**Kick-off: arc welding robot**

Integrators who build welding cells for fabrication shops keep asking us for a mid-size robot that arrives ready to weld. We will make a six-axis, floor-mounted arc welding robot arm, delivered with wire feeder and gas-cooled MIG/MAG torch. Controller, servo amplifiers and welding source stand in cabinets of their own. Plan for 400 a year.

What it must do:

- Carry 16 kg at the tool flange, with the load's centre up to 120 mm ahead of the flange and 100 mm off its axis. Reach is 1,636 mm from the base axis to the wrist centre.
- Turn base, shoulder and elbow at 175°/s or more, forearm roll and wrist tilt at 280°/s, and the tool at 540°/s.
- Face every direction round its base. Roll the forearm ±145° and tilt the wrist ±115°. Weld round pipe after pipe without unwinding.
- Work inside frames without its torch hose catching on fixtures. Some customers fit their own hose packs, up to 50 mm thick.
- Weld at 300 A with 1.2 mm wire, pushed no more than 1.8 m from drive rolls to tip. Only wire and contact tip may be live to the touch.
- Repeat within ±0.05 mm (ISO 9283), and meet IP54.
- Stop mechanically if base, shoulder or elbow overruns at full speed with rated load (ISO 10218-1).
- Weigh no more than 290 kg with its welding equipment.

What it must fit:

- Plinth: three M20 anchors on a 510 mm circle and two 16 mm locating pins, each 36 mm to the side of an anchor.
- Cabinet: one 46-pole motor cable and one 12-pole M23 data cable.
- Tools: 80 mm centring diameter, six M5 on a 68 mm circle, one 4 mm dowel.

We have a general machining, sheet-metal and assembly shop. Around it are the usual moulders, forges, foundries, extruders, spring and gear makers, heat treaters, platers, printing bureaus and drive suppliers.

# The design

**What the load asks of each joint**

I start with the arm stretched out level, because that sizes the shoulder. The lengths 260, 680 and the elbow's 160 by 677 give 260 + 680 + √(160² + 677²) = 1,636 mm. From the elbow axis the load's centre lies 677 + 202 + 120 = 999 mm along and up to 160 + 100 = 260 mm across. It can so hang 680 + √(999² + 260²) = 1,712 mm from the shoulder axis, which is 16 × 9.81 × 1.712 = 269 N m. The arm itself adds about 630 N m. That rests on estimated masses: link arm 25 kg, elbow 37 kg, forearm 17.5 kg, wrist 6 kg, plus the feeder.

So the shoulder must hold about 900 N m. A 3 kW motor gives 10 N m, and through 121:1 at 80 % that is 968 N m. I rate the axis at 950. An 80:1 reducer would turn faster, but it would need 900 / (80 × 0.8) = 14 N m from the motor. At 200°/s the 121:1 ratio asks for 4,030 rpm of the motor's 4,500. A balancer would relieve the motor, but I leave it out until the masses are worked out.

The reducer is a two-stage cycloidal unit whose own bearings carry the arm. Base and shoulder share one size, and the elbow has a smaller one. The elbow holds about 300 N m against 450.

In the wrist the load's centre is √(322² + 100²) = 337 mm from the tilt axis. That makes 53 N m, plus about 6 for the wrist itself. Tilt has 63 N m and roll 80. Tool rotation needs 16 × 9.81 × 0.1 = 16 N m and has 30. Tilt is the tightest of these three.

**A hose that never winds up**

A torch hose looped outside the forearm catches on fixtures, and it must be unwound after each pipe. I therefore lead it along the roll axis, through a 58 mm bore, into a rotary coupling in the wrist. Every drive from the elbow onward has to leave that bore free.

Roll uses a hollow strain wave reducer of 30:1, with its motor 96 mm below the bore on a spur stage of 34 to 94 teeth. The tool drive is hollow as well, 56 mm at its narrowest.

The obvious place for the tool motor is on the wrist. Beside the bore it would reach 29 + 70 = 99 mm from the centre, and the forearm's cheeks stand at 74. I put both wrist motors in the forearm instead, one driving a toothed belt on each outer side. The near belt drives an 80:1 strain wave reducer for tilt. The far belt drives a shaft on the tilt axis, then a bevel gearbox, a spur stage and the tool reducer. Tilting therefore turns the tool a little, and the controller has to correct for it.

The near cheek is solid and carries the wrist on the tilt reducer's crossed roller bearing. The far bearing floats in its seat, so the two cheeks cannot fight over side force.

The spur teeth see under 100 N at peak on roll: 160 N m / (83 × 0.8) is 2.4 N m, on a 25.5 mm radius. Tempered 42CrMo4, finish-hobbed, is enough for that. A quench afterwards would distort the thin tool gear. All spur play sits ahead of a reducer: 0.1 mm on the tool gear's 32 mm radius, divided by 30, is 0.36 arcmin at the flange.

The feeder rides behind the elbow, in line with the bore. From its last rolls the wire runs 84 mm to the outlet, 971 mm of hose, 180 mm of coupling and 329 mm of neck, 1.56 m in all.

In the torch, current runs through the middle and stays there. A phenolic disc parts the torch from the flange. The copper conductor sits in silicone sleeving inside a brass outer tube that is dead.

**More than a full circle, and still a stop**

A fixed lug and a fixed pin both take up angle, so they cannot allow 360°. I let the column's stop pin drag a loose steel ring that swings 23° each way between two buffers. That allows ±185°.

At full speed, stretched out, the turning inertia is about 190 kg m², so an overrun brings ½ × 190 × 3.49², or about 1,150 J. The buffer takes only part of it. The 26 mm pin is meant to bend next: 26³/6 × 750 MPa is 2.2 kN m, which at its short lever caps the blow near 50 kN. Pin, ring and buffer are then renewed.

Shoulder and elbow meet buffers on blocks held by 16 mm hardened dowels, so the screws carry no shear.

**Iron below, aluminium above**

The base is ductile iron. It stands on the floor, and its lugs take the stop's blow. The large castings that move are A356-T6. An iron link arm would weigh about 66 kg where this one weighs 25, and the extra 41 kg at 0.34 m adds 137 N m. That alone takes the shoulder past 950.

At 400 a year I choose green-sand castings. The link arm's cable way is closed between its two mouths, so a rigid core could not be drawn out, while a sand core is shaken out. The process asks for 1.5° of draft on what the pattern forms and 3 mm of stock on machined faces. Walls are 15 mm in the column, 12 in the link arm and 7 in the forearm.

Drum, sleeve and brackets are laser-cut sheet. The two belt covers are vacuum-formed ABS. Hood, lead clamps and plug holder are printed nylon. Motors, reducers, bearings, seals, feeder, rotary coupling and collision sensor are bought.

**Harness, building and getting back in**

Motor and data cables plug into a box behind the base, where a cast wall parts the resolver electronics from the motor leads. The harness makes a standing loop in the drum, climbs through the column's plate, runs on inside the link arm, and crosses the elbow in conduit. Saddles, clamps and fittings open from the side, so it is finished on the bench, drawn through the castings' openings and laid in, and only the two lid sockets are fitted in place. The wrist leads loop round the roll shaft and will wear first. They form their own harness, with four plug pairs at the elbow.

Building goes upward: base with ring and buffers, column with its reducer, shoulder, link arm, elbow, roll shaft, forearm. The wrist is built on the bench and slid into the fork. Belts, harness, covers, oil, feeder and torch follow. The first reducer is screwed to the base from below, so changing it means lifting the robot off its plinth. I accept that.

**Against the memo**

Reach is met at 1,636 mm. Holding the 16 kg load is met by calculation on four axes. It isn't shown for tilt, at 59 of 63 N m, and the shoulder, at about 900 of 950; both depend on estimated masses. If the true ones use up these margins, tilt needs a larger reducer and the shoulder a larger motor or a balancer. Only the tool's reducer has a peak rating, and its drive keeps to it. On the other axes the drive's peak torque exceeds the reducer's rating, at the shoulder 2,200 against 1,570 N m and at tilt 137 against 63, so the suppliers must confirm short peaks.

Speeds are met in short moves, the loaded shoulder's still unconfirmed: 195°/s at the slowest main axis against 175, 370 and 310 for roll and tilt against 280, 610 for the tool against 540. Lifting the stretched-out load at 200°/s takes 900 × 3.49 / 0.8 = 3.9 kW from the 3 kW shoulder motor, which it can give only briefly. Its 10 N m are stated at 3,000 rpm, so the supplier must confirm 9.3 at 4,030. Travel is met: 370° at the base, ±165° roll against ±145°, ±130° tilt against ±115°, endless tool rotation.

From elbow to flange the torch hose stays within the arm's outline. It lies open just behind the elbow and between the cheeks, so catching there is to be tested. A 50 mm pack passes the bore, but how it and our own torch hose bend at full tilt is to be tested. Our hose ends 98 mm from the tilt axis, which leaves a plain arc a radius of 98 / tan 65° = 46 mm. Its maker must first allow that, or the coupling moves forward. Wire path is met at 1.56 of 1.8 m. The rotary coupling and the power link are rated 350 A; heating of hose and torch at 300 A is to be tested. At the torch only tip and wire are exposed live. The hose's boot, which must cover 8 mm of live nipple behind the coupling, isn't in the model yet. At the feeder, a metal case that took the current lead would be live to the touch, even on insulators. I therefore buy the feeder in a case of glass-filled nylon. A copper bar inside joins the lead to the torch hose, and ends flush under their fittings. Its 14 × 6 = 84 mm² carry 300 A at 3.6 A/mm². The live part nearest to a screw that can be touched is a feed roll, √(9² + 2²) = 9 mm away, and a DC welding source gives 113 V at most. So with that boot nothing but wire and tip is live to the touch. Whether the case stays dead once metal dust has gathered in it is to be tested.

Repeatability and IP54 are to be tested. Mass is met at 256 of 290 kg, estimated. Plinth, cabinet and tool interfaces are met: three M20 on 2 × 255 = 510 mm with two 16 mm pins 36 mm aside, 46-pole and 12-pole M23 sockets, and an 80 mm flange with six M5 on 68 mm and a 4 mm dowel.

The base, shoulder and elbow stops are to be tested. After a base overrun the pin's socket in the aluminium column needs inspection, since its edge sees over 350 MPa and sand-cast A356-T6 yields near 165. The socket would be crushed, so it needs a steel bush that spreads the blow before release. The stops of roll and tilt do not absorb a full-speed overrun; the roll dog bends and is renewed.

design.py (build123d, millimetres) builds the pieces and their assembly, and ends with product, the parts list, where each made piece names the folder of its shop programs. Its other words: bodies: what moves as one, the first standing still; joins: how the copies of a body hold; joints: a tree, each at 0 in the pose drawn; stops: copies that meet at the end of a range; couples: gears, screws, belts and cables; followers: pushed along until they touch; order: each copy with the way it comes from, and how far; show: about six seconds of the product at work; stands: false if it is held, hung or bolted down; mounted: what a wall, door or bench holds; pushed: stays until it is moved on; part_of: the larger machine; yearly: how many are made in a year; spec: the ratings, loads, sizes and flows of such a product; drives: what moves each axis; tools: tool points with their payload; harnesses: wires and cables with their ends, holds and runs, cut to length. Part 1 of 5:

FILE: design.py
"""Six-axis hollow-wrist arc welding robot, 16 kg payload, 1636 reach, with wire feeder and torch."""

from bisect import bisect
from functools import cache
from itertools import accumulate
from math import acos, asin, atan2, copysign, cos, degrees, dist, exp, hypot, pi, radians, sin, sqrt, tan
from types import SimpleNamespace as Sizes

from build123d import *


# ---------------------------------------------------------------- Axes
SHOULDER_X, SHOULDER_Z = 260, 675
LINK_LENGTH = 680
ELBOW_OFFSET, FOREARM_LENGTH = 160, 677
FLANGE_X = 202
CABLE_BORE = 58
POSE = {"A1": -60, "A2": -112, "A3": 92.5, "A4": 0, "A5": 37}
LIMITS = {"A1": (-185, 185), "A2": (-155, 35), "A3": (-120, 154), "A4": (-165, 165), "A5": (-130, 130)}
MASTERING = {"A1": 25, "A2": -88, "A3": 80, "A5": -120}  # where each gauge pin finds its notch; axes 4 and 6 at 0
OVERRUN = 1.5  # degrees from the controller's limit to the end stop
SHORT_PIN, LONG_PIN, PIN_GAP = 24, 40, 1  # a gauge pin at rest: its length under the seat, and the air under its tip

# ---------------------------------------------------------------- Shop sizes
STOCK = 3  # on the machined faces of castings
DRAFT = 1.5  # degrees, on what a pattern or a core box forms
LEAD_IN = 0.5
PLAY = 0.04  # a spigot is this much under its bore
PRESS = 0.01  # a bearing's seat is this much tight
FLOAT = 0.02  # the seat of a floating bearing is this much loose
BACKLASH = 0.05  # off each tooth; every spur stage lies ahead of a reducer
PITCH = {3: 0.5, 4: 0.7, 5: 0.8, 6: 1, 8: 1.25, 10: 1.5, 12: 1.75}
CLEARANCE = {3: 3.4, 4: 4.5, 5: 5.5, 6: 6.6, 8: 9, 10: 11}
CAP_HEAD = {3: (5.5, 2.5), 4: (7, 3), 5: (8.5, 4), 6: (10, 5), 8: (13, 6), 10: (16, 8)}  # ISO 4762: head, key
WASHER, LOCK_WASHER = 1.6, 1.5  # ISO 7089 and DIN 6796, M6
STOP_DOWEL, SHORT_DOWEL, LONG_DOWEL = (16, 35), (6, 16), (6, 32)  # diameter, length
BUTTON_HEAD = {4: (7.6, 2.2, 2.5), 5: (9.5, 2.75, 3), 6: (10.5, 3.3, 4)}  # ISO 7380: head, height, key

# ---------------------------------------------------------------- Servo motors: flange face at z = 0, shaft toward +z
LARGE_MOTOR = Sizes(name="Large motor", square=142, corner=190, flange=14, circle=165, screw=10, pilot=130, length=215, cap=46,
                    shaft=24, reach=45, key=8, end_screw=6, stator=124, rotor=72, bearing=(30, 62, 16), seal=(30, 47, 7), slot=0)
MEDIUM_MOTOR = Sizes(name="Medium motor", square=115, corner=150, flange=12, circle=130, screw=8, pilot=110, length=200, cap=42,
                     shaft=19, reach=40, key=6, end_screw=5, stator=100, rotor=58, bearing=(25, 52, 15), seal=(25, 40, 7), slot=0)
SMALL_MOTOR = Sizes(name="Small motor", square=70, corner=94, flange=8, circle=82, screw=5, pilot=60, length=138, cap=30,
                    shaft=14, reach=27, key=5, end_screw=5, stator=62, rotor=34, bearing=(17, 35, 10), seal=(17, 30, 7), slot=1)
PILOT_HEIGHT = 3

# ---------------------------------------------------------------- Cycloidal reducers: mounting face at z = 0, output toward +z
RING_PINS, CRANKS, FIRST_STAGE = 40, 3, 3
MAIN_RATIO = 1 + FIRST_STAGE * RING_PINS
LARGE_REDUCER = Sizes(name="Large reducer", body=204, rim=270, flange=20, back=30, nose=42, face=48, circle=236, screws=18, screw=10,
                      output=170, output_circle=152, output_screws=18, face_seal=133, pin_circle=176, pin=8, throw=1.5, disc=13, race=14,
                      module=1.5, teeth=12, journal=16, cam=24, centre=38, hub=35, motor=LARGE_MOTOR, standoff=62, draw_bolt=70, dowels=(290, 190))
MEDIUM_REDUCER = Sizes(name="Medium reducer", body=148, rim=190, flange=16, back=24, nose=34, face=40, circle=170, screws=16, screw=8,
                       output=126, output_circle=107, output_screws=15, face_seal=90, pin_circle=128, pin=6, throw=1.1, disc=10, race=11,
                       module=1, teeth=12, journal=12, cam=18, centre=16, hub=30, motor=MEDIUM_MOTOR, standoff=116, draw_bolt=0, dowels=())
OUTPUT_PILOT, OUTPUT_SEAL_WIDTH, DOWEL_SUNK = 3, 7, 17

# ---------------------------------------------------------------- Base: front lobe toward -y
LOBE_REACH, LOBE_HALF, FOOT_WAIST, FOOT_TOP, FOOT_UNDER, FOOT_EDGE = 293, 45, 224, 40, 5, 8
ANCHOR_R, ANCHOR_SEAT, ANCHOR_WASHER, LOCATING_OFFSET = 255, 18, 3, 36
DRAIN_R, GASKET = 190, 2
TRAY_Z, REGISTER_R, REGISTER_TOP = 20, 211, 56
DRUM_R, DRUM_TOP, DRUM_SHEET, DRUM_LAP, DRUM_GAP = 217, 393, 3, 9, 0.2
FRONT_SEAM_Z = (119, 297)
REAR_SEAM_Z = (275, 365)  # above the connector box
PORT_Y, PORT_Z, PORT_HALF = 258, 72, 56  # the cable port behind the drum
PORT_SCREWS = [(x, z) for x in (-47, 47) for z in (-30, 22)]
DECK, SUMP_D, SUMP_DEEP = 32, 60, 28  # under the first reducer
RING_Z, RING_BORE, RING_D, RING_THICK, RING_NOSE, RING_SWING = 305, 176, 216, 20, 19, 23  # trailing stop, the last two in degrees
STOP_PIN_R, STOP_PIN_D, STOP_PIN_COLLAR, STOP_SOCKET_D, STOP_SOCKET_DEEP, STOP_BOSS_TOP = 156, 26, 38, 30, 46, 432
RING_BUFFER_R, RING_BUFFER_Z, RING_BUFFER_LENGTH = 124, 313, 40
RING_ROOT = 5  # the radius on which the ring's nose runs into its rim
RING_LUG_FACE, RING_LUG_DEEP = (-17, 13), 63  # inward, outward and down from the buffer's axis; the stop pin passes outside the raw lug
BUFFER_D, BUFFER_LENGTH = 30, 20
GAUGE_1_R, GAUGE_1_ANGLE = 240, 212
POST_D, POST_FOOT, POST_SOCKET = 22, 108, 26  # carries the notch of axis 1
BOX_W, BOX_H, BOX_DEEP, BOX_WALL, BOX_Z = 280, 230, 160, 6, 137  # connector box
BOARD_W, BOARD_H, BOARD_THICK, BOARD_Z, BOARD_SPACER = 190, 84, 1.6, 190, 10
BOARD_HOLES = [(x, y) for x in (-90, 0, 90) for y in (-37, 37)]
BOARD_SOCKETS = [(24 * k, 24) for k in range(-3, 4)]

# ---------------------------------------------------------------- Column
PLATE_R, PLATE_UNDER, PLATE_WIDEST, PLATE_TOP = 267, 396, 399, 408
MOTOR_1_Z, WELL_FLOOR, COLUMN_WALL, COLUMN_BLEND = 430, 418, 15, 10
REDUCER_2_Y, SHOULDER_R, SHOULDER_DEEP = -52, 138, 55
REDUCER_1_Z = MOTOR_1_Z - LARGE_REDUCER.standoff
BASE_TOP = REDUCER_1_Z - LARGE_REDUCER.face
MOTOR_2_TURN = 90
COLUMN_PLAN = [(420, -49), (300, -49), (220, -50), (160, -59), (100, -87), (40, -112), (-30, -117), (-92, -102), (-119, -60), (-125, 0),
               (-119, 60), (-92, 102), (-30, 117), (50, 112), (140, 84), (230, 46), (320, 10), (420, -6)]
COLUMN_BACK = [(-140, 492), (-100, 510), (-35, 541), (12, 574), (56, 618), (102, 676), (160, 762)]
COLUMN_FRONT = [(383, 622), (354, 560), (302, 502), (246, 457), (208, 424), (200, 400)]
COLUMN_PADS = [((222, 456), (258, 514), -124), ((96, 516), (134, 562), -112)]  # from, to, face
COLUMN_GUSSET = [(-46, 404), (-118, 404), (-108, 452), (-46, 452)]  # under the front pad: y, z
HAUNCH_R, HAUNCH_FROM, HAUNCH_TO = 195, -72, 30  # a cone in the well ties the near wall to the shoulder's ring
WELL_DRAIN = Sizes(x=110, width=24, height=14)  # cored through the far wall, its sill just under the well's floor
PLATE_RIBS = [(132, -218), (52, -240), (-128, -214)]  # x, outer end
LOOP_R = 180  # the harness behind the drum

# ---------------------------------------------------------------- Link arm: x from axis 2 to axis 3; rows are x, across, out from the middle plane
LINK_INNER, LINK_WIDEST, LINK_HUB_TOP, LINK_OUTER, LINK_WALL = 120, 133, 138, 228, 12
LINK_HUBS = (100, 78)
LINK_WIDTHS = [(-101, 101), (5, 101), (70, 95), (140, 90), (240, 87), (360, 85), (480, 84), (580, 81), (675, 79), (759, 79)]
LINK_SLOPES = ([(-110, 132), (-45, 158), (20, 188), (85, 214), (160, 231)], [(535, 231), (595, 217), (660, 186), (715, 152), (768, 126)])
LINK_MOUTHS = [(0, 87, 72, 52), (LINK_LENGTH, 64, 634, 48)]  # a circle over the hub, and one toward the middle
LINK_PADS, PAD_PITCH = (189, 518), 32

# ---------------------------------------------------------------- Elbow housing: origin on axis 3, x along the forearm
REDUCER_3_Y, ELBOW_R, ELBOW_FRONT, MOTOR_4_X = -64, 116, 140, -68
MOTOR_3_Y = REDUCER_3_Y + MEDIUM_REDUCER.standoff
DOME_ROWS = [(-58, -44, 44, 40, 166, 2.6, 120), (-35, -56, 56, 36, 192, 2.5, 128), (0, -69, 69, 36, 217, 2.3, 140), (55, -84, 84, 46, 241, 2.1, 154),
             (105, -91, 91, 62, 250, 2, 160), (143, -93, 93, 67, 253, 2, 160)]
A4_MODULE, A4_PINION, A4_GEAR, A4_GEAR_X, A4_FACE = 1.5, 34, 94, 66, 14
MOTOR_4_Z = ELBOW_OFFSET - A4_MODULE * (A4_PINION + A4_GEAR) / 2
SLEEVE_D, SLEEVE_LENGTH, SLEEVE_SHEET = 185, 130, 1.5
SECTOR_4 = Sizes(inner=68, outer=90, half=28, thick=13, grip=6)  # foot of the stop and of the gauge holder of axis 4
STOP_4 = Sizes(angle=60, blade=25, pad=(20, 10, 8), pad_r=78.5, lead_r=80)
DOG = Sizes(inner=49, tip=88.5, half=37, finger=4.75, overrun=1, thick=10, grip=4)

# Strain wave reducers: z = 0 on the mounting face
REDUCER_4 = Sizes(ratio=30, body=148, rim=181.8, flange=12, back=40, face=16, circle=166, screws=12, screw=6,
                  output=134, output_circle=116, face_seal=90, seal_width=5, pilot=80, bore=66, sleeve=88, sleeve_circle=77)
REDUCER_5 = Sizes(ratio=80, body=94, rim=114, flange=8, face=19, circle=104, screws=12, screw=4, output=84, output_circle=71)
REDUCER_6 = Sizes(ratio=30, body=104, shoulder=23, nose=96, length=44, face=42, output=84, sleeve=64, socket=60, socket_floor=5, dowel=[(-45, 0)])

# ---------------------------------------------------------------- Forearm: x along axis 4, alike after half a turn about it
ROOT_X, ROOT_WALL, ROOT_PILOT, ROOT_CIRCLE = 300, 12, 70, 82
FOREARM_ROWS = [(272, -94, 94, -94, 94, 2, 0), (298, -94, 94, -102, 102, 2.15, 0), (324, -94, 94, -112, 112, 2.5, 0), (355, -94, 94, -115, 115, 2.7, 0),
                (420, -93, 93, -112, 112, 2.8, 0), (470, -90, 90, -102, 102, 2.8, 0), (512, -85, 85, -87, 87, 2.8, 0)]
FOREARM_WALL = 7
BRIDGE_ROWS = [(470, -88, 88, -94, 94, 2.8, 0), (510, -83, 83, -80, 80, 2.8, 0)]  # the core draws in, and thickens the bridge between the cheeks
CHEEK_IN, CHEEK_OUT, CHEEK_SEAT, WRIST_MOTOR_Y, WRIST_MOTOR_Z = 74, 96, 82, 78, 68
CHEEK_COVE = Sizes(r=24, low=-34, high=46)  # between the bridge and the near cheek, which carries the wrist
COVER_OUTLINE = [(290, 84), (310, 101), (350, 103), (390, 101), (470, 90), (553, 78), (630, 70), (677, 66), (710, 57), (734, 33), (743, 0), (734, -33),
                 (710, -57), (677, -66), (621, -56), (535, -36), (462, -28), (385, -26), (334, -19), (304, 8), (294, 46)]
POST_LENGTH, COVER_DIMPLE, COVER_EDGE, COVER_WALL = 15, 5, 13, 2.4
COVER_GAP, COVER_FOAM = 2, 3  # the rim squeezes its gasket by a third
COVER_HEIGHT = POST_LENGTH + COVER_WALL + COVER_DIMPLE
COVER_SCREWS = [(320, 42), (462, 46), (608, 10)]
WINDOW = [(315, -30, 16), (440, -30, 60), (484, -88, 20), (484, -135, 0), (385, -135, 0), (362, -104, 10), (315, -104, 12)]
BELT_PITCH, BELT_LENGTH, BELT_WIDTH, BELT_Y, PULLEY_TEETH = 5, 790, 9, 99, 27  # HTD 5M
PULLEY_D = round(PULLEY_TEETH * BELT_PITCH / pi - 1.14, 2)
GROOVE = Sizes(depth=2.16, root=1.56, tip=0.48, flank=7)  # pulley groove for HTD 5M
BELT_SPAN = (BELT_LENGTH - BELT_PITCH * PULLEY_TEETH) / 2
WRIST_MOTOR_X = FOREARM_LENGTH - sqrt(BELT_SPAN**2 - WRIST_MOTOR_Z**2)
LINER_D, LINER_FROM, LINER_TO = 63, 190, 460
SEAL_TUBE_FROM, SEAL_TUBE_TO = -26, 185

# ---------------------------------------------------------------- Wrist: origin where axes 4, 5 and 6 cross, x along axis 6
HEAD_R, HEAD_BACK, HEAD_FRONT, CAP_LENGTH = 64, 116, 168, 30
EAR_IN, EAR_OUT, EAR_BACK = 29, 72, -28
EAR_HALF, WRIST_BUFFER_AT = 28, (68, -58)  # where the near ear meets its buffers: x, y
A6_MODULE, A6_PINION, A6_GEAR, A6_GEAR_X, A6_FACE = 1, 34, 64, 128, 8
GEARBOX_Y, GEARBOX_D, GEARBOX_END, GEARBOX_NOSE, GEARBOX_SHAFT, GEARBOX_KEY = A6_MODULE * (A6_PINION + A6_GEAR) / 2, 32, 106, 20, 10, 3
FLANGE_D, FLANGE_CIRCLE, FLANGE_BORE, CAP_PILOT = 80, 68, 56, 2
CAP_GAP, CAP_GASKET = 0.8, 1
TRUNNION_BEARING, SHAFT_BEARING, TRUNNION_PILOT = (65, 85, 10), (17, 30, 7), 37
SPLINE = Sizes(module=0.5, teeth=18, play=0.02, start=5.5, end=12.5)  # into the bevel gear, from the gearbox's axis

# ---------------------------------------------------------------- Torch and feeder
NECK_D, NECK_WALL, NECK_FROM, NECK_CORNER, NECK_ANGLE, NECK_RADIUS, NECK_LEG = 22, 2, 360, 433, 22, 120, 108
CONDUCTOR_D, CONDUCTOR_BORE, CONDUCTOR_FROM, CONDUCTOR_LEG, CONDUCTOR_THREAD = 14, 9, 294, 138, 13
FEEDER_SIDE = [(-498, 50), (-218, 52), (-208, -108), (-464, -108)]
FEEDER_NEAR, FEEDER_FAR, FEEDER_MOTOR = -25, 65, (-302, -60)
FEEDER_FEET = [(x, y) for x in (-365, -245) for y in (-5, 45)]

# ---------------------------------------------------------------- Where the links stand
BASE = Rot(0, 0, 90 + POSE["A1"])
COLUMN = Location()
LINK = Pos(SHOULDER_X, 0, SHOULDER_Z) * Rot(0, POSE["A2"], 0)
ELBOW = LINK * Pos(LINK_LENGTH, 0, 0) * Rot(0, POSE["A3"], 0)
FOREARM = ELBOW * Pos(0, 0, ELBOW_OFFSET)
WRIST = FOREARM * Pos(FOREARM_LENGTH, 0, 0) * Rot(0, POSE["A5"], 0)
HALF_TURN = Rot(180, 0, 0)
CUT, KEEP = Mode.SUBTRACT, Mode.INTERSECT


# ================================================================ Work planes and patterns
def top(z=0, x=0, y=0):
    return Plane((x, y, z), (1, 0, 0), (0, 0, 1))


def under(z=0, x=0, y=0):
    return Plane((x, y, z), (1, 0, 0), (0, 0, -1))


def near(y=0, x=0, z=0):
    return Plane((x, y, z), (1, 0, 0), (0, -1, 0))


def far(y=0, x=0, z=0):
    return Plane((x, y, z), (1, 0, 0), (0, 1, 0))


def front(x=0, y=0, z=0):
    return Plane((x, y, z), (0, 1, 0), (1, 0, 0))


def rear(x=0, y=0, z=0):
    return Plane((x, y, z), (0, 1, 0), (-1, 0, 0))


def radial(plane, r, angle, height=0):
    """The plane that looks outward from a cylinder about the normal of another; its x runs round the cylinder."""
    out = plane.x_dir * cos(radians(angle)) + plane.y_dir * sin(radians(angle))
    return Plane(plane.origin + out * r + plane.z_dir * height, plane.z_dir.cross(out), out)


def polar(r, angle, about=(0, 0)):
    return about[0] + r * cos(radians(angle)), about[1] + r * sin(radians(angle))


def bolt_circle(d, count, start=0):
    return [polar(d / 2, start + 360 * k / count) for k in range(count)]


def inset(points, by, closed=True):
    """The points of a clockwise outline, moved inward."""
    moved, last = [], len(points) - 1
    for k, (x, y) in enumerate(points):
        a, b = (points[k - 1], points[(k + 1) % len(points)]) if closed else (points[max(k - 1, 0)], points[min(k + 1, last)])
        way = sum((v.normalized() for v in (Vector(x, y) - Vector(a), Vector(b) - Vector(x, y)) if v.length), Vector()).normalized()
        moved.append((x + by * way.Y, y - by * way.X))
    return moved


# ================================================================ Sketches
def outline(corners):
    """A polygon of corners (x, y) or (x, y, radius)."""
    with BuildSketch() as sketch:
        with BuildLine():
            Polyline([c[:2] for c in corners], close=True)
        make_face()
        for corner in corners:
            if len(corner) > 2 and corner[2]:
                fillet(sketch.vertices().sort_by_distance((*corner[:2], 0))[0], corner[2])
    return sketch.sketch


def curve(points, *corners):
    """A spline through the points, closed on itself or by straight lines through the corners."""
    with BuildSketch() as sketch:
        with BuildLine():
            Spline(points, periodic=not corners)
            if corners:
                Polyline(points[-1], *corners, points[0])
        make_face()
    return sketch.sketch


def oblong(w, h, r=0, at=((0, 0),), angle=0):
    with BuildSketch() as sketch:
        with Locations(*at):
            if 2 * r >= h:
                SlotOverall(w, h, rotation=angle)
            elif r:
                RectangleRounded(w, h, r, rotation=angle)
            else:
                Rectangle(w, h, rotation=angle)
    return sketch.sketch


def discs(d, at=((0, 0),), bore=0):
    with BuildSketch() as sketch:
        with Locations(*at):
            Circle(d / 2)
            if bore:
                Circle(bore / 2, mode=CUT)
    return sketch.sketch


def hexagon(flats):
    return outline(bolt_circle(flats / cos(pi / 6), 6))


def sector(inner, outer, start, end):
    with BuildSketch() as sketch:
        with BuildLine():
            arcs = [ThreePointArc(*(polar(r, a) for a in (start, (start + end) / 2, end))) for r in (inner, outer)]
            for k in (0, 1):
                Line(arcs[0] @ k, arcs[1] @ k)
        make_face()
    return sketch.sketch


def pear(x0, r0, x1, r1):
    """Two circles on the x axis and the tangents between them."""
    if x1 < x0:
        return pear(x1, r1, x0, r0)
    angle = degrees(acos((r0 - r1) / (x1 - x0)))
    a, b, c, d = polar(r0, angle, (x0, 0)), polar(r0, -angle, (x0, 0)), polar(r1, -angle, (x1, 0)), polar(r1, angle, (x1, 0))
    with BuildSketch() as sketch:
        with BuildLine():
            ThreePointArc(a, (x0 - r0, 0), b)
            Line(b, c)
            ThreePointArc(c, (x1 + r1, 0), d)
            Line(d, a)
        make_face()
    return sketch.sketch


def gear_outline(module, teeth, backlash=BACKLASH, addendum=1, dedendum=1.25):
    """Involute teeth of 20 degrees, the first on the x axis."""
    pitch = module * teeth / 2
    base, root, tip = pitch * cos(radians(20)), pitch - dedendum * module, pitch + addendum * module
    involute = lambda r: tan(acos(min(base / r, 1))) - acos(min(base / r, 1))
    half = lambda r: degrees((pi * module / 2 - backlash) / (2 * pitch) + involute(pitch) - involute(r))
    edges = []
    for k in range(teeth):
        rising, falling = ([polar(r, 360 * k / teeth + side * half(r)) for r in (root, pitch, tip)] for side in (-1, 1))
        following = polar(root, 360 * (k + 1) / teeth - half(root))
        edges += [Edge.make_three_point_arc(*rising), Edge.make_line(rising[2], falling[2]),
                  Edge.make_three_point_arc(*falling[::-1]), Edge.make_line(falling[0], following)]
    return Face(Wire(edges))


# ================================================================ Features, used inside a BuildPart
def slab(sketch, start, end, plane=Plane.XY, mode=Mode.ADD, taper=0):
    """Extrudes a sketch between two heights above a plane."""
    faces = [plane.offset(start) * (f if f.normal_at().Z * (end - start) > 0 else -f) for f in sketch.faces()]
    extrude(faces, abs(end - start), taper=taper, mode=mode)


def rod(d, start, end, plane=Plane.XY, mode=Mode.ADD, at=((0, 0),), bore=0):
    slab(discs(d, at, bore), start, end, plane, mode)


def spin(profile, plane=Plane.XY, mode=Mode.ADD):
    """Revolves corners (radius, height) or (radius, height, fillet) about a plane's normal."""
    revolve((plane.location * Plane.XZ.location * outline(profile)).faces(), Axis(plane.origin, plane.z_dir), mode=mode)


def turned(shape):
    """Revolves a lathe piece: its outside and its bore are lists of (diameter, z) with z rising."""
    bore = shape.bore or [(0, shape.outside[0][1]), (0, shape.outside[-1][1])]
    spin([(d / 2, z, vars(shape).get("fillets", {}).get((d, z))) for d, z in shape.outside + bore[::-1]])


def steps(start, *lands, bore=False):
    """A stepped profile from lands (diameter, to z), with a lead-in on both ends."""
    points = []
    for d, z in lands:
        points += [(d, start), (d, z)]
        start = z
    edge = 2 * LEAD_IN if bore else -2 * LEAD_IN
    (d0, z0), (d1, z1) = points[0], points[-1]
    return [(d0 + edge, z0), (d0, z0 + LEAD_IN), *points[1:-1], (d1, z1 - LEAD_IN), (d1 + edge, z1)]


# Machined features. Each lies under its plane; the pieces' programs are written from the same lists.
def seat(name, plane, d, depth, cored=0, fit=False, at=((0, 0),)):
    return Sizes(kind="seat", name=name, plane=plane, d=d, depth=depth, cored=cored, fit=fit, at=at)


def facing(name, plane, d, cored=0, rise=STOCK + 1, at=((0, 0),)):
    return seat(name, plane.offset(rise), d, rise, cored, at=at)


def flat(name, plane, w, h, r, rise=STOCK + 1, angle=0):
    return Sizes(kind="flat", name=name, plane=plane.offset(rise), w=w, h=h, r=r, depth=rise, angle=angle, at=((0, 0),))


def back_face(name, plane, d, through, width):
    return Sizes(kind="back", name=name, plane=plane, d=d, depth=width, through=through, at=((0, 0),))


def drilled(name, plane, d, depth, at=((0, 0),), kind="drill", rise=0):
    """kind: drill, ream, bore, or sink for a flat bottom. rise: how far metal may stand above the plane."""
    return Sizes(kind=kind, name=name, plane=plane.offset(rise), d=d, depth=depth + rise, at=at)


def tapped(name, plane, d, depth, at=((0, 0),), rise=0):
    return drilled(name, plane, d, depth, at, "tap", rise)


def countersunk(name, plane, d, depth, mouth):
    return Sizes(**vars(drilled(name, plane, d, depth, kind="countersink")), mouth=mouth)


def notch(plane):
    """The 90 degree centre that a gauge pin drops into."""
    return countersunk("mastering notch", plane, 2, 2.5, 5)


def zero_mark(plane):
    return drilled("zero mark of axis 6", plane, 1.5, 0.6)


def gauge_holes(plane, through):
    return [tapped("gauge", plane, 8, 10), drilled("way of the gauge pin", plane, 4, through)]


def profiled(name, plane, sketch, outer, depth, cutter):
    """What lies between a sketch and the diameter outer is milled away."""
    return Sizes(kind="profile", name=name, plane=plane, sketch=sketch, outer=outer, depth=depth, d=cutter, at=((0, 0),))


def pilot_hole(cut):
    """Diameter and depth of the drill that goes before a tap or a reamer."""
    if cut.kind == "tap":
        return round(cut.d - PITCH[cut.d], 1), cut.depth + 3 * PITCH[cut.d]
    return (round(cut.d - 0.2, 1), cut.depth + 1) if cut.kind == "ream" else (cut.d, cut.depth)


def cutter(cut):
    """The room that one feature takes, under z = 0."""
    with BuildPart() as room:
        if cut.kind == "flat":
            slab(oblong(cut.w, cut.h, cut.r, angle=cut.angle), -cut.depth, 0)
        elif cut.kind == "spigot":
            rod(cut.outer, -cut.depth, 0, bore=cut.d)
        elif cut.kind == "profile":
            slab(discs(cut.outer + 2) - cut.sketch(), -cut.depth, 0)
        elif cut.kind in ("drill", "tap", "ream", "countersink"):
            d, depth = pilot_hole(cut)
            spin([(0, 0), (d / 2, 0), (d / 2, -depth), (0, -depth - d / 2 * tan(radians(20)))])
            rod(cut.d, -cut.depth, 0)
            if cut.kind == "countersink":
                spin([(0, 0), (cut.mouth / 2, 0), (cut.d / 2, (cut.d - cut.mouth) / 2), (0, (cut.d - cut.mouth) / 2)])
        else:
            rod(cut.d, -cut.depth, 0)
            if cut.kind == "seat" and cut.fit:
                spin([(0, 0), (cut.d / 2 + LEAD_IN, 0), (cut.d / 2, -LEAD_IN), (0, -LEAD_IN)])
    return room.part


def places(plane, at=((0, 0),), lift=0):
    return [plane.location * Pos(x, y, lift) for x, y in at]


def machine(cuts):
    for cut in cuts:
        room = cutter(cut)
        add([place * room for place in places(cut.plane, cut.at)], mode=CUT, clean=False)


# ================================================================ Sculpted bodies
def cross_section(x, y0, y1, z0, z1, n, mid, slope, side):
    """The outline across X at x: y0 to y1 wide at height mid, z0 to z1 high. n: 2 an ellipse, 3 full, 6 nearly square; (above, below) if they differ. Both halves lean in from mid by slope, the draft."""
    y, half, edges = (y0 + y1) / 2, (y1 - y0) / 2, []
    for high, power in zip((z1 - mid, z0 - mid), n if isinstance(n, tuple) else (n, n)):
        if abs(high) < 1e-6:
            edges.append(Edge.make_line((x, y1, mid), (x, y0, mid)))
            continue
        lean = min(slope * abs(high), 0.6 * half)
        turns = [k * pi / 400 for k in range(401)]
        rise = [abs(sin(t)) ** (2 / power) if 0 < k < 400 else 0 for k, t in enumerate(turns)]
        fine = [Vector(x, y + (half - lean * r) * copysign(abs(cos(t)) ** (2 / power), cos(t)), mid + high * r) for t, r in zip(turns, rise)]
        run = [0, *accumulate((b - a).length for a, b in zip(fine, fine[1:]))]
        spots = [(bisect(run, s := run[-1] * k / 12) - 1, s) for k in range(1, 12)]
        points = [fine[0], *(fine[i] + (fine[i + 1] - fine[i]) * ((s - run[i]) / (run[i + 1] - run[i])) for i, s in spots), fine[-1]]
        ways = [Vector(0, -lean, way * high).normalized() * (run[-1] / 12) for way in (1, -1)]
        edges.append(Edge.make_spline(points, ways, parameters=list(range(13)), scale=False))
    return Wire([edges[side < 0], Edge.make_line((x, y0, mid), (x, y1, mid))] if side else edges)


def rounded(s, depth, how):
    """Rows that close the end s over depth: a "dome", a barrel about "y" or "z" (which narrows at its tip, for draft), or "flat" with an edge of that radius."""
    x, y0, y1, z0, z1, n, mid = s
    y, out = (y0 + y1) / 2, []
    for f in (0.12, 0.2, 0.3, 0.4, 0.5, 0.6, 0.7, 0.8, 0.87, 0.93, 0.97, 0.99, 1):
        fy, fz = {"dome": (f, f), "y": (1, f), "z": (f, 1 - (1 - f) ** 4 * 1.3), "flat": (1, 1)}[how]
        edge = abs(depth) * (1 - f) * (how == "flat")
        out.append((x + depth * (1 - sqrt(1 - f * f)), y + (y0 - y) * fy + edge, y + (y1 - y) * fy - edge, mid + (z0 - mid) * fz + edge, mid + (z1 - mid) * fz - edge, n, mid))
    return out


def even(rows):
    """Rows at even steps, on curves that pass through the given ones and never overshoot them: a loft through uneven sections bulges."""
    plain = [(*r[:5], *(r[5] if isinstance(r[5], tuple) else (r[5], r[5])), r[6]) for r in rows]
    gaps = [hypot(b[0] - a[0], max(abs(v - u) for u, v in zip(a[1:5], b[1:5]))) for a, b in zip(plain, plain[1:])]
    rates = [[(v - u) / h for u, v in zip(a, b)] for a, b, h in zip(plain, plain[1:], gaps)]
    slopes = [rates[0], *([2 * p * q / (p + q) if p * q > 0 else 0 for p, q in zip(a, b)] for a, b in zip(rates, rates[1:])), rates[-1]]
    out, count = [], min(max(round(sum(gaps) / 15), 20), 40)
    for i in range(count):
        s, k = i * sum(gaps) / (count - 1), 0
        while k < len(gaps) - 1 and s > gaps[k]:
            s, k = s - gaps[k], k + 1
        t, h = s / gaps[k], gaps[k]
        r = [(1 + 2 * t) * (1 - t) ** 2 * a + t * (1 - t) ** 2 * h * p + t * t * (3 - 2 * t) * b + t * t * (t - 1) * h * q for a, b, p, q in zip(plain[k], plain[k + 1], slopes[k], slopes[k + 1])]
        out.append((*r[:5], (r[5], r[6]), r[7]))
    return out


def laid(rows, wall, start, end, past):
    rows = [(*r[:5], r[5] if len(r) > 5 else 2.5, r[6] if len(r) > 6 else (r[3] + r[4]) / 2) for r in rows]
    if wall:
        slope = lambda k, i: (rows[min(k + 1, len(rows) - 1)][i] - rows[max(k - 1, 0)][i]) / (rows[min(k + 1, len(rows) - 1)][0] - rows[max(k - 1, 0)][0])
        rows = [(r[0], *(r[i] + wall * hypot(1, slope(k, i)) * (1 if i % 2 else -1) for i in range(1, 5)), *r[5:]) for k, r in enumerate(rows)]
    for way, how in ((1, start), (-1, end)):
        first, rest = (rows[0], rows[1:]) if way > 0 else (rows[-1], rows[-2::-1])
        first = (first[0] + way * (wall if how else -past * bool(wall)), *first[1:])
        rows = ((rounded(first, way * max(how[0] - wall, 1), how[1]) if how else [first]) + rest)[::way]
    return even(rows)


def body(rows, wall=0.0, start=None, end=None, side=0, past=1.0, draft=1.5, at=Plane.XY):
    """A smooth solid along X through rows (x, y0, y1, z0, z1, n, mid); n and mid may be left off; mid = z0 (a flat bottom) is for solid bodies with square or dome ends only.
    start, end: (depth, "dome", "y", "z" or "flat") closes that end inside the first or last x, round or with an edge radius, and the next row lies further in than depth; None cuts it square and leaves it open.
    With wall: the room inside, which runs past an open end. side: 1 or -1 gives only what lies above or below mid; a room then reaches 1 past it, so that a half shell is the one less the other. draft: degrees, or a function of x. at: where X, Y and Z lie."""
    rows = [(*r[:6], r[6] - side * bool(wall)) for r in laid(rows, wall, start, end, past)]
    near = [(rows[max(k - 1, 0)], rows[min(k + 1, len(rows) - 1)]) for k in range(len(rows))]
    steep = [min(hypot(1, max(abs(b[1] - a[1]), abs(b[2] - a[2])) / (b[0] - a[0])), 4) for a, b in near]
    return Solid.make_loft([at * cross_section(*r, tan(radians(draft(r[0]) if callable(draft) else draft)) * s, side) for r, s in zip(rows, steep)])


# ================================================================ Base
LOBES = (-90, 30, 150)
RING_BUFFERS = [Plane((*polar(RING_BUFFER_R, a), RING_BUFFER_Z), (0, 0, 1), (*polar(1, a - 90 * side), 0)).offset(-RING_BUFFER_LENGTH / 2)
                for side in (-1, 1) for a in [90 + side * (RING_SWING + RING_NOSE)]]
RAW_JOURNAL_R = RING_BORE / 2 + STOCK
POST_AT = polar(GAUGE_1_R, GAUGE_1_ANGLE - 90 - MASTERING["A1"])
LOOP_CLAMP = Sizes(bore=38.6, width=30, height=52, pitch=53, ribs=())
CONDUIT_CLAMP = Sizes(bore=42.5, width=34, height=58, pitch=62, ribs=(32, 48))
LOWER_CLAMP = top(34, *polar(LOOP_R - 15, 45)).rotated((0, 0, 45))
DRUM_PADS = [radial(top(), DRUM_R - DRUM_SHEET - 0.1, a, 48) for a in (0, 180)]
PORT = far(PORT_Y, 0, PORT_Z)
BASE_EARTH, EARTH_LUG = top(TRAY_Z + 12, -45, 160), 1
OIL_DRAIN = near(-104, 0, BASE_TOP - SUMP_DEEP + 4.5)  # level with the sump's floor, between two carrier screws
OUTPUT_SCREWS = {r.name: bolt_circle(r.output_circle, r.output_screws) for r in (LARGE_REDUCER, MEDIUM_REDUCER)}
CASE_SCREWS = {r.name: bolt_circle(r.circle, r.screws) for r in (LARGE_REDUCER, MEDIUM_REDUCER)}


def pair(pitch):
    return [(-pitch / 2, 0), (pitch / 2, 0)]


def earth_seat(plane, at=((0, 0),)):
    """Spot-faced, and masked from the paint."""
    return drilled("bare seat of the earth lug", plane, 22, 0, at, "sink", STOCK + 1)


def earth_boss(plane, height, at=((0, 0),)):
    slab(discs(18, at), -height, STOCK, plane, taper=DRAFT)


def motor_screws(motor):
    return bolt_circle(motor.circle, 4, 45)


BASE_CUTS = [
    facing("feet", under(0), 84, at=[polar(ANCHOR_R, -a) for a in LOBES]),
    drilled("seats of the carrier screws", under(BASE_TOP - DECK), 22, 0, OUTPUT_SCREWS["Large reducer"], "sink", STOCK + 1),
    facing("top", top(BASE_TOP + OUTPUT_PILOT), 200),
    Sizes(kind="spigot", name="journal of the trailing ring", plane=top(RING_Z + 22), d=RING_BORE - 0.4, outer=RING_D + 3, depth=22, at=((0, 0),)),
    seat("carrier pilot", top(BASE_TOP + OUTPUT_PILOT), LARGE_REDUCER.output, OUTPUT_PILOT, fit=True),
    seat("oil sump", top(BASE_TOP), SUMP_D, SUMP_DEEP),
    earth_seat(BASE_EARTH),
    drilled("carrier screws", top(BASE_TOP), 11, DECK + 1, OUTPUT_SCREWS["Large reducer"]),
    drilled("socket of the zero post", top(POST_FOOT + POST_SOCKET, *POST_AT), POST_D + PLAY, POST_SOCKET, kind="bore", rise=1),
    *[flat("anchor seat", top(ANCHOR_SEAT, *polar(ANCHOR_R, a)), 104, 46, 23, angle=a + 90) for a in LOBES],
]
BASE_DRAINS = drilled("drain holes, not shown", under(FOOT_UNDER), 7, TRAY_Z, bolt_circle(2 * DRAIN_R, 6))
BASE_JIG = [
    tapped("box screws", PORT, 6, 12, PORT_SCREWS),
    *[tapped("buffer", plane, 8, 10) for plane in RING_BUFFERS],
    tapped("loop clamp", LOWER_CLAMP, 6, 12, pair(LOOP_CLAMP.pitch)),
    tapped("earth screw", BASE_EARTH, 6, 12),
    drilled("oil drain", OIL_DRAIN, 8.5, 78),
    tapped("drain plug", OIL_DRAIN, 10, 13),
    *[tapped("drum screw", plane, 5, 15) for plane in DRUM_PADS],
    drilled("anchor bolts", under(0), 22, FOOT_TOP, [polar(ANCHOR_R, -a) for a in LOBES]),
    drilled("locating pins", under(0), 16, FOOT_TOP, [polar(LOCATING_OFFSET, -a - 90, polar(ANCHOR_R, -a)) for a in LOBES[:2]], "ream"),
]


@cache
def base_casting():
    with BuildPart() as base:
        with BuildSketch(top(FOOT_UNDER)) as foot:
            with BuildLine():
                for a in LOBES:
                    left, right, following = (polar(side * LOBE_HALF, b + 90, polar(LOBE_REACH, b)) for side, b in ((-1, a), (1, a), (-1, a + 120)))
                    Line(left, right)
                    ThreePointArc(right, polar(FOOT_WAIST, a + 60), following)
            make_face()
            fillet(foot.vertices(), 35)
        extrude(amount=FOOT_TOP, taper=2)
        fillet(base.faces().sort_by(Axis.Z)[0].edges(), FOOT_EDGE)
        spin([(0, 0), (310, 0), (310, 17), (226, FOOT_TOP), (0, FOOT_TOP)], mode=KEEP)
        slab(discs(72, [polar(ANCHOR_R, a) for a in LOBES]), FOOT_UNDER + FOOT_EDGE, -STOCK, taper=3)
        for a in LOBES:
            slab(oblong(108, 50, 25, [polar(ANCHOR_R, a)], a + 90), ANCHOR_SEAT + STOCK, FOOT_TOP, mode=CUT, taper=-3)
        slab(discs(2 * REGISTER_R), FOOT_TOP, REGISTER_TOP, taper=DRAFT)
        slab(discs(2 * REGISTER_R - 18), REGISTER_TOP, TRAY_Z, mode=CUT, taper=3)
        # Neck, with two lugs that back the buffers of the trailing ring
        spin([(0, TRAY_Z - 1), (135, TRAY_Z - 1), (135, TRAY_Z), (112, TRAY_Z, 18), (103, RING_Z + STOCK), (RAW_JOURNAL_R, RING_Z + STOCK),
              (RAW_JOURNAL_R - 0.5, BASE_TOP + OUTPUT_PILOT + STOCK), (0, BASE_TOP + OUTPUT_PILOT + STOCK)])
        root, crown = RING_BUFFER_Z - RING_LUG_DEEP, BASE_TOP + OUTPUT_PILOT + STOCK
        with BuildPart():
            for plane in RING_BUFFERS:
                a = degrees(atan2(plane.origin.Y, plane.origin.X))
                outward = plane.y_dir * copysign(1, plane.y_dir.dot(plane.origin))
                face = [tuple(plane.origin + outward * w)[:2] for w in RING_LUG_FACE]
                start, end = (polar(RAW_JOURNAL_R + 1, a + copysign(b, a - 90)) for b in (3, 38))
                slab(outline([start, *face, (*polar(139, a + copysign(14, a - 90)), 12), end]), root, crown)
            spin([(100, root), (150, root), polar(70, 45, (100, root))], mode=CUT)  # their undersides slope, and the harness loop slides past them
        slab(oblong(74, 38, 8), TRAY_Z - LOWER_CLAMP.origin.Z - 1, 0, LOWER_CLAMP, taper=3)
        slab(oblong(2 * PORT_HALF, 104, 10, [(0, PORT_Z - 13)]), -REGISTER_R + 9, -PORT_Y, near())
        slab(discs(POST_D + 15, [POST_AT]), POST_FOOT, POST_FOOT + POST_SOCKET, taper=DRAFT)
        earth_boss(BASE_EARTH, 13)
        for plane in DRUM_PADS:
            slab(oblong(6, 11, 2, [tuple(plane.offset(-3).origin)[:2]]), FOOT_TOP - 0.5, REGISTER_TOP - 1.5, taper=1.2)
        slab(oblong(76, 60, 20, [(0, PORT_Z)]), -REGISTER_R + 25, -PORT_Y - STOCK, near(), CUT)
        spin([(0, 0), (100, 0), (90, BASE_TOP - DECK - STOCK, 5), (0, BASE_TOP - DECK - STOCK)], mode=CUT)
    return base.part


def make_base():
    with BuildPart() as base:
        add(base_casting())
        machine([BASE_DRAINS, *BASE_CUTS, *BASE_JIG])
    return base.part


# ================================================================ Column
SHOULDER = near(REDUCER_2_Y, SHOULDER_X, SHOULDER_Z)
MOTOR_2_SEAT = far(REDUCER_2_Y + LARGE_REDUCER.standoff, SHOULDER_X, SHOULDER_Z).rotated((0, -MOTOR_2_TURN, 0))
LOOP_HEAD = 138  # degrees round the column
UPPER_CLAMP = under(PLATE_UNDER - 12, *polar(LOOP_R - 7.5, LOOP_HEAD)).rotated((0, 0, LOOP_HEAD))
PLATE_CLAMP = top(PLATE_TOP + 2, -55, -165).rotated((0, 0, 90))
PLATE_SLOT = top(PLATE_TOP, -LOOP_R, 0).rotated((0, 0, 90))
HOOD_SCREWS = [(20, -49), (20, 49)]
PLATE_LEADS = [top(PLATE_TOP, -70, 165).rotated((0, 0, 110)), top(PLATE_TOP, 45, 175).rotated((0, 0, 90))]
OIL_PLUGS = [(-83, 28), (83, -28)]  # beside the motor flange
STOP_STUD = under(REDUCER_1_Z + STOP_SOCKET_DEEP, STOP_PIN_R)
GAUGE_1 = top(PLATE_TOP + 10, *polar(GAUGE_1_R, GAUGE_1_ANGLE)).rotated((0, 0, GAUGE_1_ANGLE))
GAUGE_2_R, GAUGE_2_LUG = 151, 26
GAUGE_2 = far(REDUCER_2_Y - STOCK + GAUGE_2_LUG, *polar(GAUGE_2_R, -MASTERING["A2"], (SHOULDER_X, SHOULDER_Z)))
COLUMN_EARTH = top(PLATE_TOP + 4, 0, 228)


def motor_holes(plane):
    """The motor's screws stop short of the oil room; only the plugged ways open into it."""
    return [tapped("motor screws", plane, 10, 18.5, motor_screws(LARGE_MOTOR)), drilled("oil ways", plane, 8.5, 30, OIL_PLUGS), tapped("oil plugs", plane, 10, 13, OIL_PLUGS)]


COLUMN_CUTS = [
    facing("face for reducer 1", under(REDUCER_1_Z), 2 * SHOULDER_R, 198),
    facing("seat of the stop pin", under(REDUCER_1_Z, STOP_PIN_R), 62),
    seat("seat of reducer 1", under(REDUCER_1_Z), LARGE_REDUCER.body, LARGE_REDUCER.back + 2, 190, True),
    tapped("case screws 1", under(REDUCER_1_Z), 10, 22, CASE_SCREWS["Large reducer"]),
    drilled("socket of the stop pin", under(REDUCER_1_Z, STOP_PIN_R), STOP_SOCKET_D, STOP_SOCKET_DEEP, kind="bore"),
    tapped("stud of the stop pin", STOP_STUD, 10, 22),
    facing("face for motor 1", top(MOTOR_1_Z), 194, 116),
    seat("pilot of motor 1", top(MOTOR_1_Z), LARGE_MOTOR.pilot, 19, 116, True),
    earth_seat(COLUMN_EARTH),
    facing("face for reducer 2", SHOULDER, 2 * SHOULDER_R + 2, 198),
    seat("seat of reducer 2", SHOULDER, LARGE_REDUCER.body, LARGE_REDUCER.back + 2, 190, True),
    tapped("case screws 2", SHOULDER, 10, 26, CASE_SCREWS["Large reducer"]),
    facing("face for motor 2", MOTOR_2_SEAT, 202, 116),
    seat("pilot of motor 2", MOTOR_2_SEAT, LARGE_MOTOR.pilot, 19, 116, True),
    *motor_holes(MOTOR_2_SEAT),
    drilled("seat of gauge 2", GAUGE_2, 22, 0, kind="sink", rise=STOCK),
    flat("root of the ingate, not shown", under(PLATE_TOP - 2, 0, PLATE_R + 12.1), 104, 24, 11, 11),
]
PLATE_HOLES = drilled("holes for the fixture, not shown", top(PLATE_TOP), 7, 13, bolt_circle(490, 3, 30))
PAD_HOLES = [drilled("accessory holes", near(face), 6.8, 92, ends) for *ends, face in COLUMN_PADS]
BACK_HOLES = [drilled("their far ends, not shown", far(y), 6.8, 90, [(x, -z) for x, z in hole.at]) for hole, y in zip(PAD_HOLES, (52, 102))]
COLUMN_JIG = [
    *[tapped(hole.name, hole.plane, 8, 14, hole.at) for hole in PAD_HOLES],
    *motor_holes(top(MOTOR_1_Z)),
    *gauge_holes(GAUGE_1, 24),
    *gauge_holes(GAUGE_2, GAUGE_2_LUG + 2),
    tapped("earth screw", COLUMN_EARTH, 6, 19),
    tapped("loop clamp", UPPER_CLAMP, 6, 12, pair(LOOP_CLAMP.pitch)),
    tapped("conduit clamp", PLATE_CLAMP, 6, 17, pair(CONDUIT_CLAMP.pitch)),
    tapped("hood", PLATE_SLOT, 5, 15, HOOD_SCREWS),
    *[tapped("lead clamp", plane, 6, 15) for plane in PLATE_LEADS],
]


def column_side(wall=0):
    """The upright seen from the side; with a wall, what lies behind its front web."""
    nose = inset(COLUMN_FRONT, wall, False)
    with BuildSketch() as side:
        with BuildLine():
            Spline(nose)
            if wall:
                Polyline(nose[-1], (-140, nose[-1][1]), (-140, 800), (SHOULDER_X, 800), nose[0])
            else:
                Spline(COLUMN_BACK)
                Line(COLUMN_BACK[-1], nose[0])
                Polyline(nose[-1], (COLUMN_BACK[0][0], nose[-1][1]), COLUMN_BACK[0])
        make_face()
    return side.sketch


@cache
def column_room(wall=COLUMN_WALL):
    """The well in which motor 1 stands"""
    spare = COLUMN_WALL - wall
    with BuildPart() as room:
        slab(curve(inset(COLUMN_PLAN, wall, False)[1:-1], (325, -20)), WELL_FLOOR - 2 * spare, 800)
        slab(column_side(wall + 3), -150, 150, near(), KEEP)
        rod(2 * SHOULDER_R - 6, -200, 100, SHOULDER, CUT)
        spin([(0, HAUNCH_FROM), (SHOULDER_R - 4, HAUNCH_FROM), (HAUNCH_R, HAUNCH_TO), (HAUNCH_R, 100), (0, 100)], SHOULDER.offset(spare), CUT)
    return room.part

@cache
def column_casting():
    r = LARGE_REDUCER
    with BuildPart() as column:
        slab(curve(COLUMN_PLAN, (430, -28)), PLATE_TOP - 4, 800)
        slab(column_side(), -150, 150, near(), KEEP)
        rod(2 * PLATE_R - 20, PLATE_UNDER + 4, PLATE_TOP)
        fillet([e for e in column.edges().filter_by(GeomType.BSPLINE) if e.bounding_box().max.Z < PLATE_TOP + 0.1], COLUMN_BLEND)
        spin([(0, -SHOULDER_DEEP), (104, -SHOULDER_DEEP), (116, -200), (0, -200)], SHOULDER, CUT)
        for a, b, face in COLUMN_PADS:
            middle, slant = ((a[0] + b[0]) / 2, (a[1] + b[1]) / 2), degrees(atan2(b[1] - a[1], b[0] - a[0]))
            slab(oblong(hypot(b[0] - a[0], b[1] - a[1]) + 30, 30, 10, [middle], slant), 44, -face, near(), taper=3)
        slab(outline(COLUMN_GUSSET), COLUMN_PADS[0][0][0] - 16, COLUMN_PADS[0][0][0] - 2, front())
        add(column_room(), mode=CUT)
        spin([(0, STOCK), (SHOULDER_R + 2.5, STOCK), (SHOULDER_R + 4, 40), (0, 40)], SHOULDER, CUT)
        slab(oblong(80, 80, at=[(-SHOULDER_R, 55)]), STOCK, 40, SHOULDER, CUT)
        spin([(0, STOCK), (SHOULDER_R, STOCK), (SHOULDER_R, -SHOULDER_DEEP, 12), (101, -SHOULDER_DEEP), (98, -r.standoff - STOCK), (0, -r.standoff - STOCK)], SHOULDER)
        slab(oblong(38, 50, 12, [(0, 11)]), -GAUGE_2_LUG, 2, GAUGE_2)
        # Plate, with the skirt round reducer 1
        spin([(0, REDUCER_1_Z - STOCK), (SHOULDER_R - 1, REDUCER_1_Z - STOCK), (SHOULDER_R, PLATE_UNDER, 4), (PLATE_R, PLATE_UNDER, 3), (PLATE_R - 0.5, PLATE_TOP, 5),
              (108, PLATE_TOP), (95, MOTOR_1_Z + STOCK), (0, MOTOR_1_Z + STOCK)])
        slab(outline([(115, -70), (STOP_PIN_R + 24, -32, 20), (STOP_PIN_R + 24, 32, 20), (115, 70)]), PLATE_UNDER + 1, REDUCER_1_Z - STOCK, taper=2)
        earth_boss(COLUMN_EARTH, 5)
        slab(discs(48, [(STOP_PIN_R, 0)]), PLATE_TOP, STOP_BOSS_TOP, taper=12)
        for x, end in PLATE_RIBS:
            with BuildPart():
                slab(outline([(end, PLATE_TOP - 1), (end + 4, PLATE_TOP + 4), (end + 130, PLATE_TOP + 12), (end + 160, PLATE_TOP - 1)]), x - 16, x + 16, front())
                slab(oblong(30, 600, at=[(x, 0)]), PLATE_TOP - 2, PLATE_TOP + 14, mode=KEEP, taper=8)
        for end in (PLATE_UNDER, PLATE_TOP - 4):  # where the ingate is cut off
            slab(oblong(74, 16, 3, [(0, PLATE_R - 7.5)]), PLATE_WIDEST, end, taper=3)
        slab(oblong(72, 46, 8, [(-12, 0)]), -11, 0, GAUGE_1, taper=3)
        slab(oblong(86, 42, 6), -3, 0, PLATE_CLAMP, taper=3)
        slab(oblong(84, 36, 6, [(-6, 0)]), -13, 0, UPPER_CLAMP, taper=3)
        for end in (-14, COLUMN_BLEND):
            slab(oblong(150, 56, 28), PLATE_WIDEST - PLATE_TOP, end, PLATE_SLOT, CUT, -5)
        slab(oblong(28, 114, 7, [(HOOD_SCREWS[0][0], 0)]), 0, COLUMN_BLEND + 2, PLATE_SLOT, CUT)
        slab(oblong(WELL_DRAIN.width, WELL_DRAIN.height, 6), 66, 112, far(0, WELL_DRAIN.x, WELL_FLOOR - 1 + WELL_DRAIN.height / 2), CUT, -DRAFT)
        for plane in (under(REDUCER_1_Z), SHOULDER):
            spin([(0, 40), (r.body / 2 - STOCK, 40), (r.body / 2 - STOCK, -r.back - 4, 3), (r.motor.pilot / 2 - STOCK, -r.back - 4),
                  (r.motor.pilot / 2 - STOCK, -r.standoff - 8), (0, -r.standoff - 8)], plane, CUT)
    return column.part


def make_column():
    with BuildPart() as column:
        add(column_casting())
        machine([PLATE_HOLES, *PAD_HOLES, *BACK_HOLES, *COLUMN_CUTS, *COLUMN_JIG])
    return column.part


# ================================================================ Link arm
LINK_ROWS = [(x, -half, half, LINK_INNER, LINK_OUTER, (8, 8), LINK_WIDEST) for x, half in LINK_WIDTHS]
HUB_WEB = 20
LINK_ENDS = [(0, LARGE_REDUCER, REDUCER_2_Y - LARGE_REDUCER.face), (LINK_LENGTH, MEDIUM_REDUCER, REDUCER_3_Y - MEDIUM_REDUCER.face)]
# The lug of axis 2 stands between a tie to the hub and a cross rib, and so takes 105 kN in shear, at 45 MPa
STOP_LUGS = [(128, -86, 40, 26), (104, -99, 24, 24), (154, -86, 24, 70), (LINK_LENGTH - 116, -92, 40, 26)]  # x, y of the tip, length, width
HUB_PADS = [Plane(near(-LINK_HUB_TOP, x).location * Rot(0, 0, a) * Pos(hub + 5, 0)) for (x, r, y), hub, a in zip(LINK_ENDS, LINK_HUBS, (-116, -112))]
GAUGE_3_R, GAUGE_3_LUG = 130, 16
GAUGE_3 = far(REDUCER_3_Y - STOCK + GAUGE_3_LUG, *polar(GAUGE_3_R, MASTERING["A3"] + 180))  # on the elbow housing
LINK_NOTCHES = [far(gauge.origin.Y - LONG_PIN - PIN_GAP, x) for gauge, x in ((GAUGE_2, GAUGE_2_R), (GAUGE_3, LINK_LENGTH - GAUGE_3_R))]
LINK_EARTH = near(-LINK_INNER - LINK_WALL - 2, 108)
LINK_CLAMP_X, LINK_CLAMP_SCREWS = 295, pair(58)
LINK_CLAMP, LINK_CLAMP_BACK = near(-LINK_INNER - 17, LINK_CLAMP_X).rotated((0, -90, 0)), far(-LINK_INNER - 2, LINK_CLAMP_X).rotated((0, 90, 0))

LINK_CUTS = [
    *[cut for x, r, y in LINK_ENDS for cut in (
        facing("hub face", far(y + OUTPUT_PILOT, x), r.output + 36),
        seat("carrier pilot", far(y + OUTPUT_PILOT, x), r.output, OUTPUT_PILOT, fit=True),
        seat("room over the pinion", far(y, x), 40, 7),
        drilled("carrier screws", far(y, x), CLEARANCE[r.screw], HUB_WEB + STOCK + 1, OUTPUT_SCREWS[r.name]))],
    *[drilled("seats of the carrier screws", near(y - HUB_WEB, x), CAP_HEAD[r.screw][0] + 2, 0, OUTPUT_SCREWS[r.name], "sink", 14) for x, r, y in LINK_ENDS],
    *[flat("accessory pad", near(-LINK_OUTER - 4, x), 76, 44, 11, angle=90) for x in LINK_PADS],
    tapped("accessory holes", near(-LINK_OUTER - 4), 8, 22, [(x, side * PAD_PITCH / 2) for x in LINK_PADS for side in (-1, 1)]),
    drilled("seats of the clamp screws", LINK_CLAMP_BACK, 13, 0, LINK_CLAMP_SCREWS, "sink", STOCK),
    drilled("clamp screws", LINK_CLAMP_BACK, CLEARANCE[6], 17, LINK_CLAMP_SCREWS),
    *[facing("land of the mastering notch", plane, 32) for plane in LINK_NOTCHES],
    drilled("bare seat of the earth lug", LINK_EARTH, 18, 0, kind="sink", rise=STOCK),
    flat("root of the ingate, not shown", far(-LINK_HUB_TOP - 2, -LINK_HUBS[0] - 12.4), 64, 24, 11, 43, 90),
]
LINK_JIG = [*[tapped("accessory holes", Plane(pad.location * Rot(0, 1.5, 0) * radial(top(), 0, 0, -26.5).location), 6, 8, pair(40)) for pad in HUB_PADS],
            *[notch(plane) for plane in LINK_NOTCHES], tapped("earth screw", LINK_EARTH, 6, 12)]


def link_draft(x):
    """The sides lean in toward the outer face, most between the hubs."""
    return 7 + 12 * exp(-((x - LINK_LENGTH / 2) / 270) ** 4)


@cache
def link_skin():
    with BuildPart() as skin:
        add(body(LINK_ROWS, start=(LINK_HUBS[0] + 1, "z"), end=(LINK_HUBS[1] + 1, "z"), draft=link_draft, at=near()))
        for slope in LINK_SLOPES:
            slab(curve(slope, (slope[-1][0], 260), (slope[0][0], 260)), -120, 120, under(), CUT)
        for (x, r, y), hub in zip(LINK_ENDS, LINK_HUBS):
            spin([(0, -y - OUTPUT_PILOT - STOCK), (hub + 1, -y - OUTPUT_PILOT - STOCK), (hub + 2, LINK_WIDEST), (hub + 1.5, LINK_HUB_TOP), (hub - 12, LINK_HUB_TOP + 3), (0, LINK_HUB_TOP + 3)], near(0, x))
        slab(oblong(32, 66, 8, [(x, 0) for x in LINK_PADS]), LINK_OUTER - 8, LINK_OUTER + 4 + STOCK, near(), taper=4)
        for plane in LINK_NOTCHES:
            slab(oblong(22, 20, 9), -LINK_INNER - 6 - plane.origin.Y, 2, plane, taper=2)
        for pad in HUB_PADS:
            for end in (0, -34):
                slab(oblong(16, 56, 3, [(-8, 0)]), LINK_WIDEST - LINK_HUB_TOP, end, pad, taper=DRAFT)
        for x, tip, length, width in STOP_LUGS:
            slab(oblong(length, width, 4, [(x, 0)]), LINK_INNER + 6, -tip, near(), taper=DRAFT)
    return skin.part


@cache
def link_room():
    """The cable way from mouth to mouth."""
    with BuildPart() as room:
        add(body([(20, *LINK_ROWS[3][1:]), *LINK_ROWS[3:8], (680, *LINK_ROWS[7][1:])], LINK_WALL, start=(70, "z"), end=(70, "z"), draft=link_draft, at=near()))
        for slope in LINK_SLOPES:
            slab(curve([(x, h - LINK_WALL) for x, h in slope], (slope[-1][0], 260), (slope[0][0], 260)), -120, 120, under(), CUT)
        for mouth, (x, r, y) in zip(LINK_MOUTHS, LINK_ENDS):
            slab(pear(*mouth), LINK_WIDEST, LINK_OUTER + 20, near(), taper=1.2)
            rod(2 * mouth[1] - 1, -y + HUB_WEB + 2, LINK_HUB_TOP, near(0, x))
        slab(oblong(82, 36, 6), -10, 0, LINK_CLAMP, CUT, 3)
        slab(discs(17), -6, 2, LINK_EARTH, CUT, 3)
    return room.part


@cache
def link_casting():
    with BuildPart() as link:
        add(link_skin())
        add(link_room(), mode=CUT)
    return link.part


def make_link_arm():
    with BuildPart() as link:
        add(link_casting())
        machine(LINK_CUTS + LINK_JIG)
    return link.part


# ================================================================ Elbow housing
ELBOW_FACE, MOTOR_3_SEAT = near(REDUCER_3_Y), far(MOTOR_3_Y)
REDUCER_4_SEAT, MOTOR_4_SEAT = front(ELBOW_FRONT, 0, ELBOW_OFFSET), rear(MOTOR_4_X, 0, MOTOR_4_Z)
LINER_SEAL, LINER_SEAL_X = (LINER_D, 80, 9), -8
PINION_BEARING_X = A4_GEAR_X + A4_FACE + 4
FEEDER_SCREWS = [(-128, -28), (-128, 12)]
FITTING_SCREWS = [(139, -17), (136, -39)]
BLOCK_3_ANGLE, BLOCK_3_R, BLOCK_3_SPREAD, BLOCK_3_EAR = sum(LIMITS["A3"]) / 2, 111, 12.5, 127
BLOCK_3_SCREWS = [polar(BLOCK_3_R, BLOCK_3_ANGLE + side * BLOCK_3_SPREAD) for side in (-1, 1)]
SECTOR_SCREWS, SECTOR_DOWELS = ([polar(REDUCER_4.circle / 2, side * a) for side in (-1, 1)] for a in (15, 23))
OUTPUT_4_SCREWS, DOG_ANGLE = bolt_circle(REDUCER_4.output_circle, REDUCER_4.screws, 15), STOP_4.angle + 180
DOG_SCREWS, DOG_DOWELS = ([polar(REDUCER_4.output_circle / 2, DOG_ANGLE + side * a) for side in (-1, 1)] for a in (15, 29))
SHAFT_4_X, SHAFT_4_RIM = ELBOW_FRONT + REDUCER_4.face, SECTOR_4.outer - SHORT_PIN - PIN_GAP
DOG_X = SHAFT_4_X + 10
SUPPLY_SCREWS = [(74, 60), (54, 80)]
ELBOW_PLUGS = [(0, 67), (67, 0)]
ELBOW_LEADS = [Plane(radial(near(-24), ELBOW_R + 11, a).location * Rot(0, 0, 90)) for a in (-60, -145)]
ELBOW_EARTH, ELBOW_EARTHS = far(82, 100, 100), pair(30)  # one screw for each harness
PLUG_PAD, PLUG_PITCH = far(80, 5, 152).rotated((0, 90, 0)), 26  # carries the wrist harness's plugs
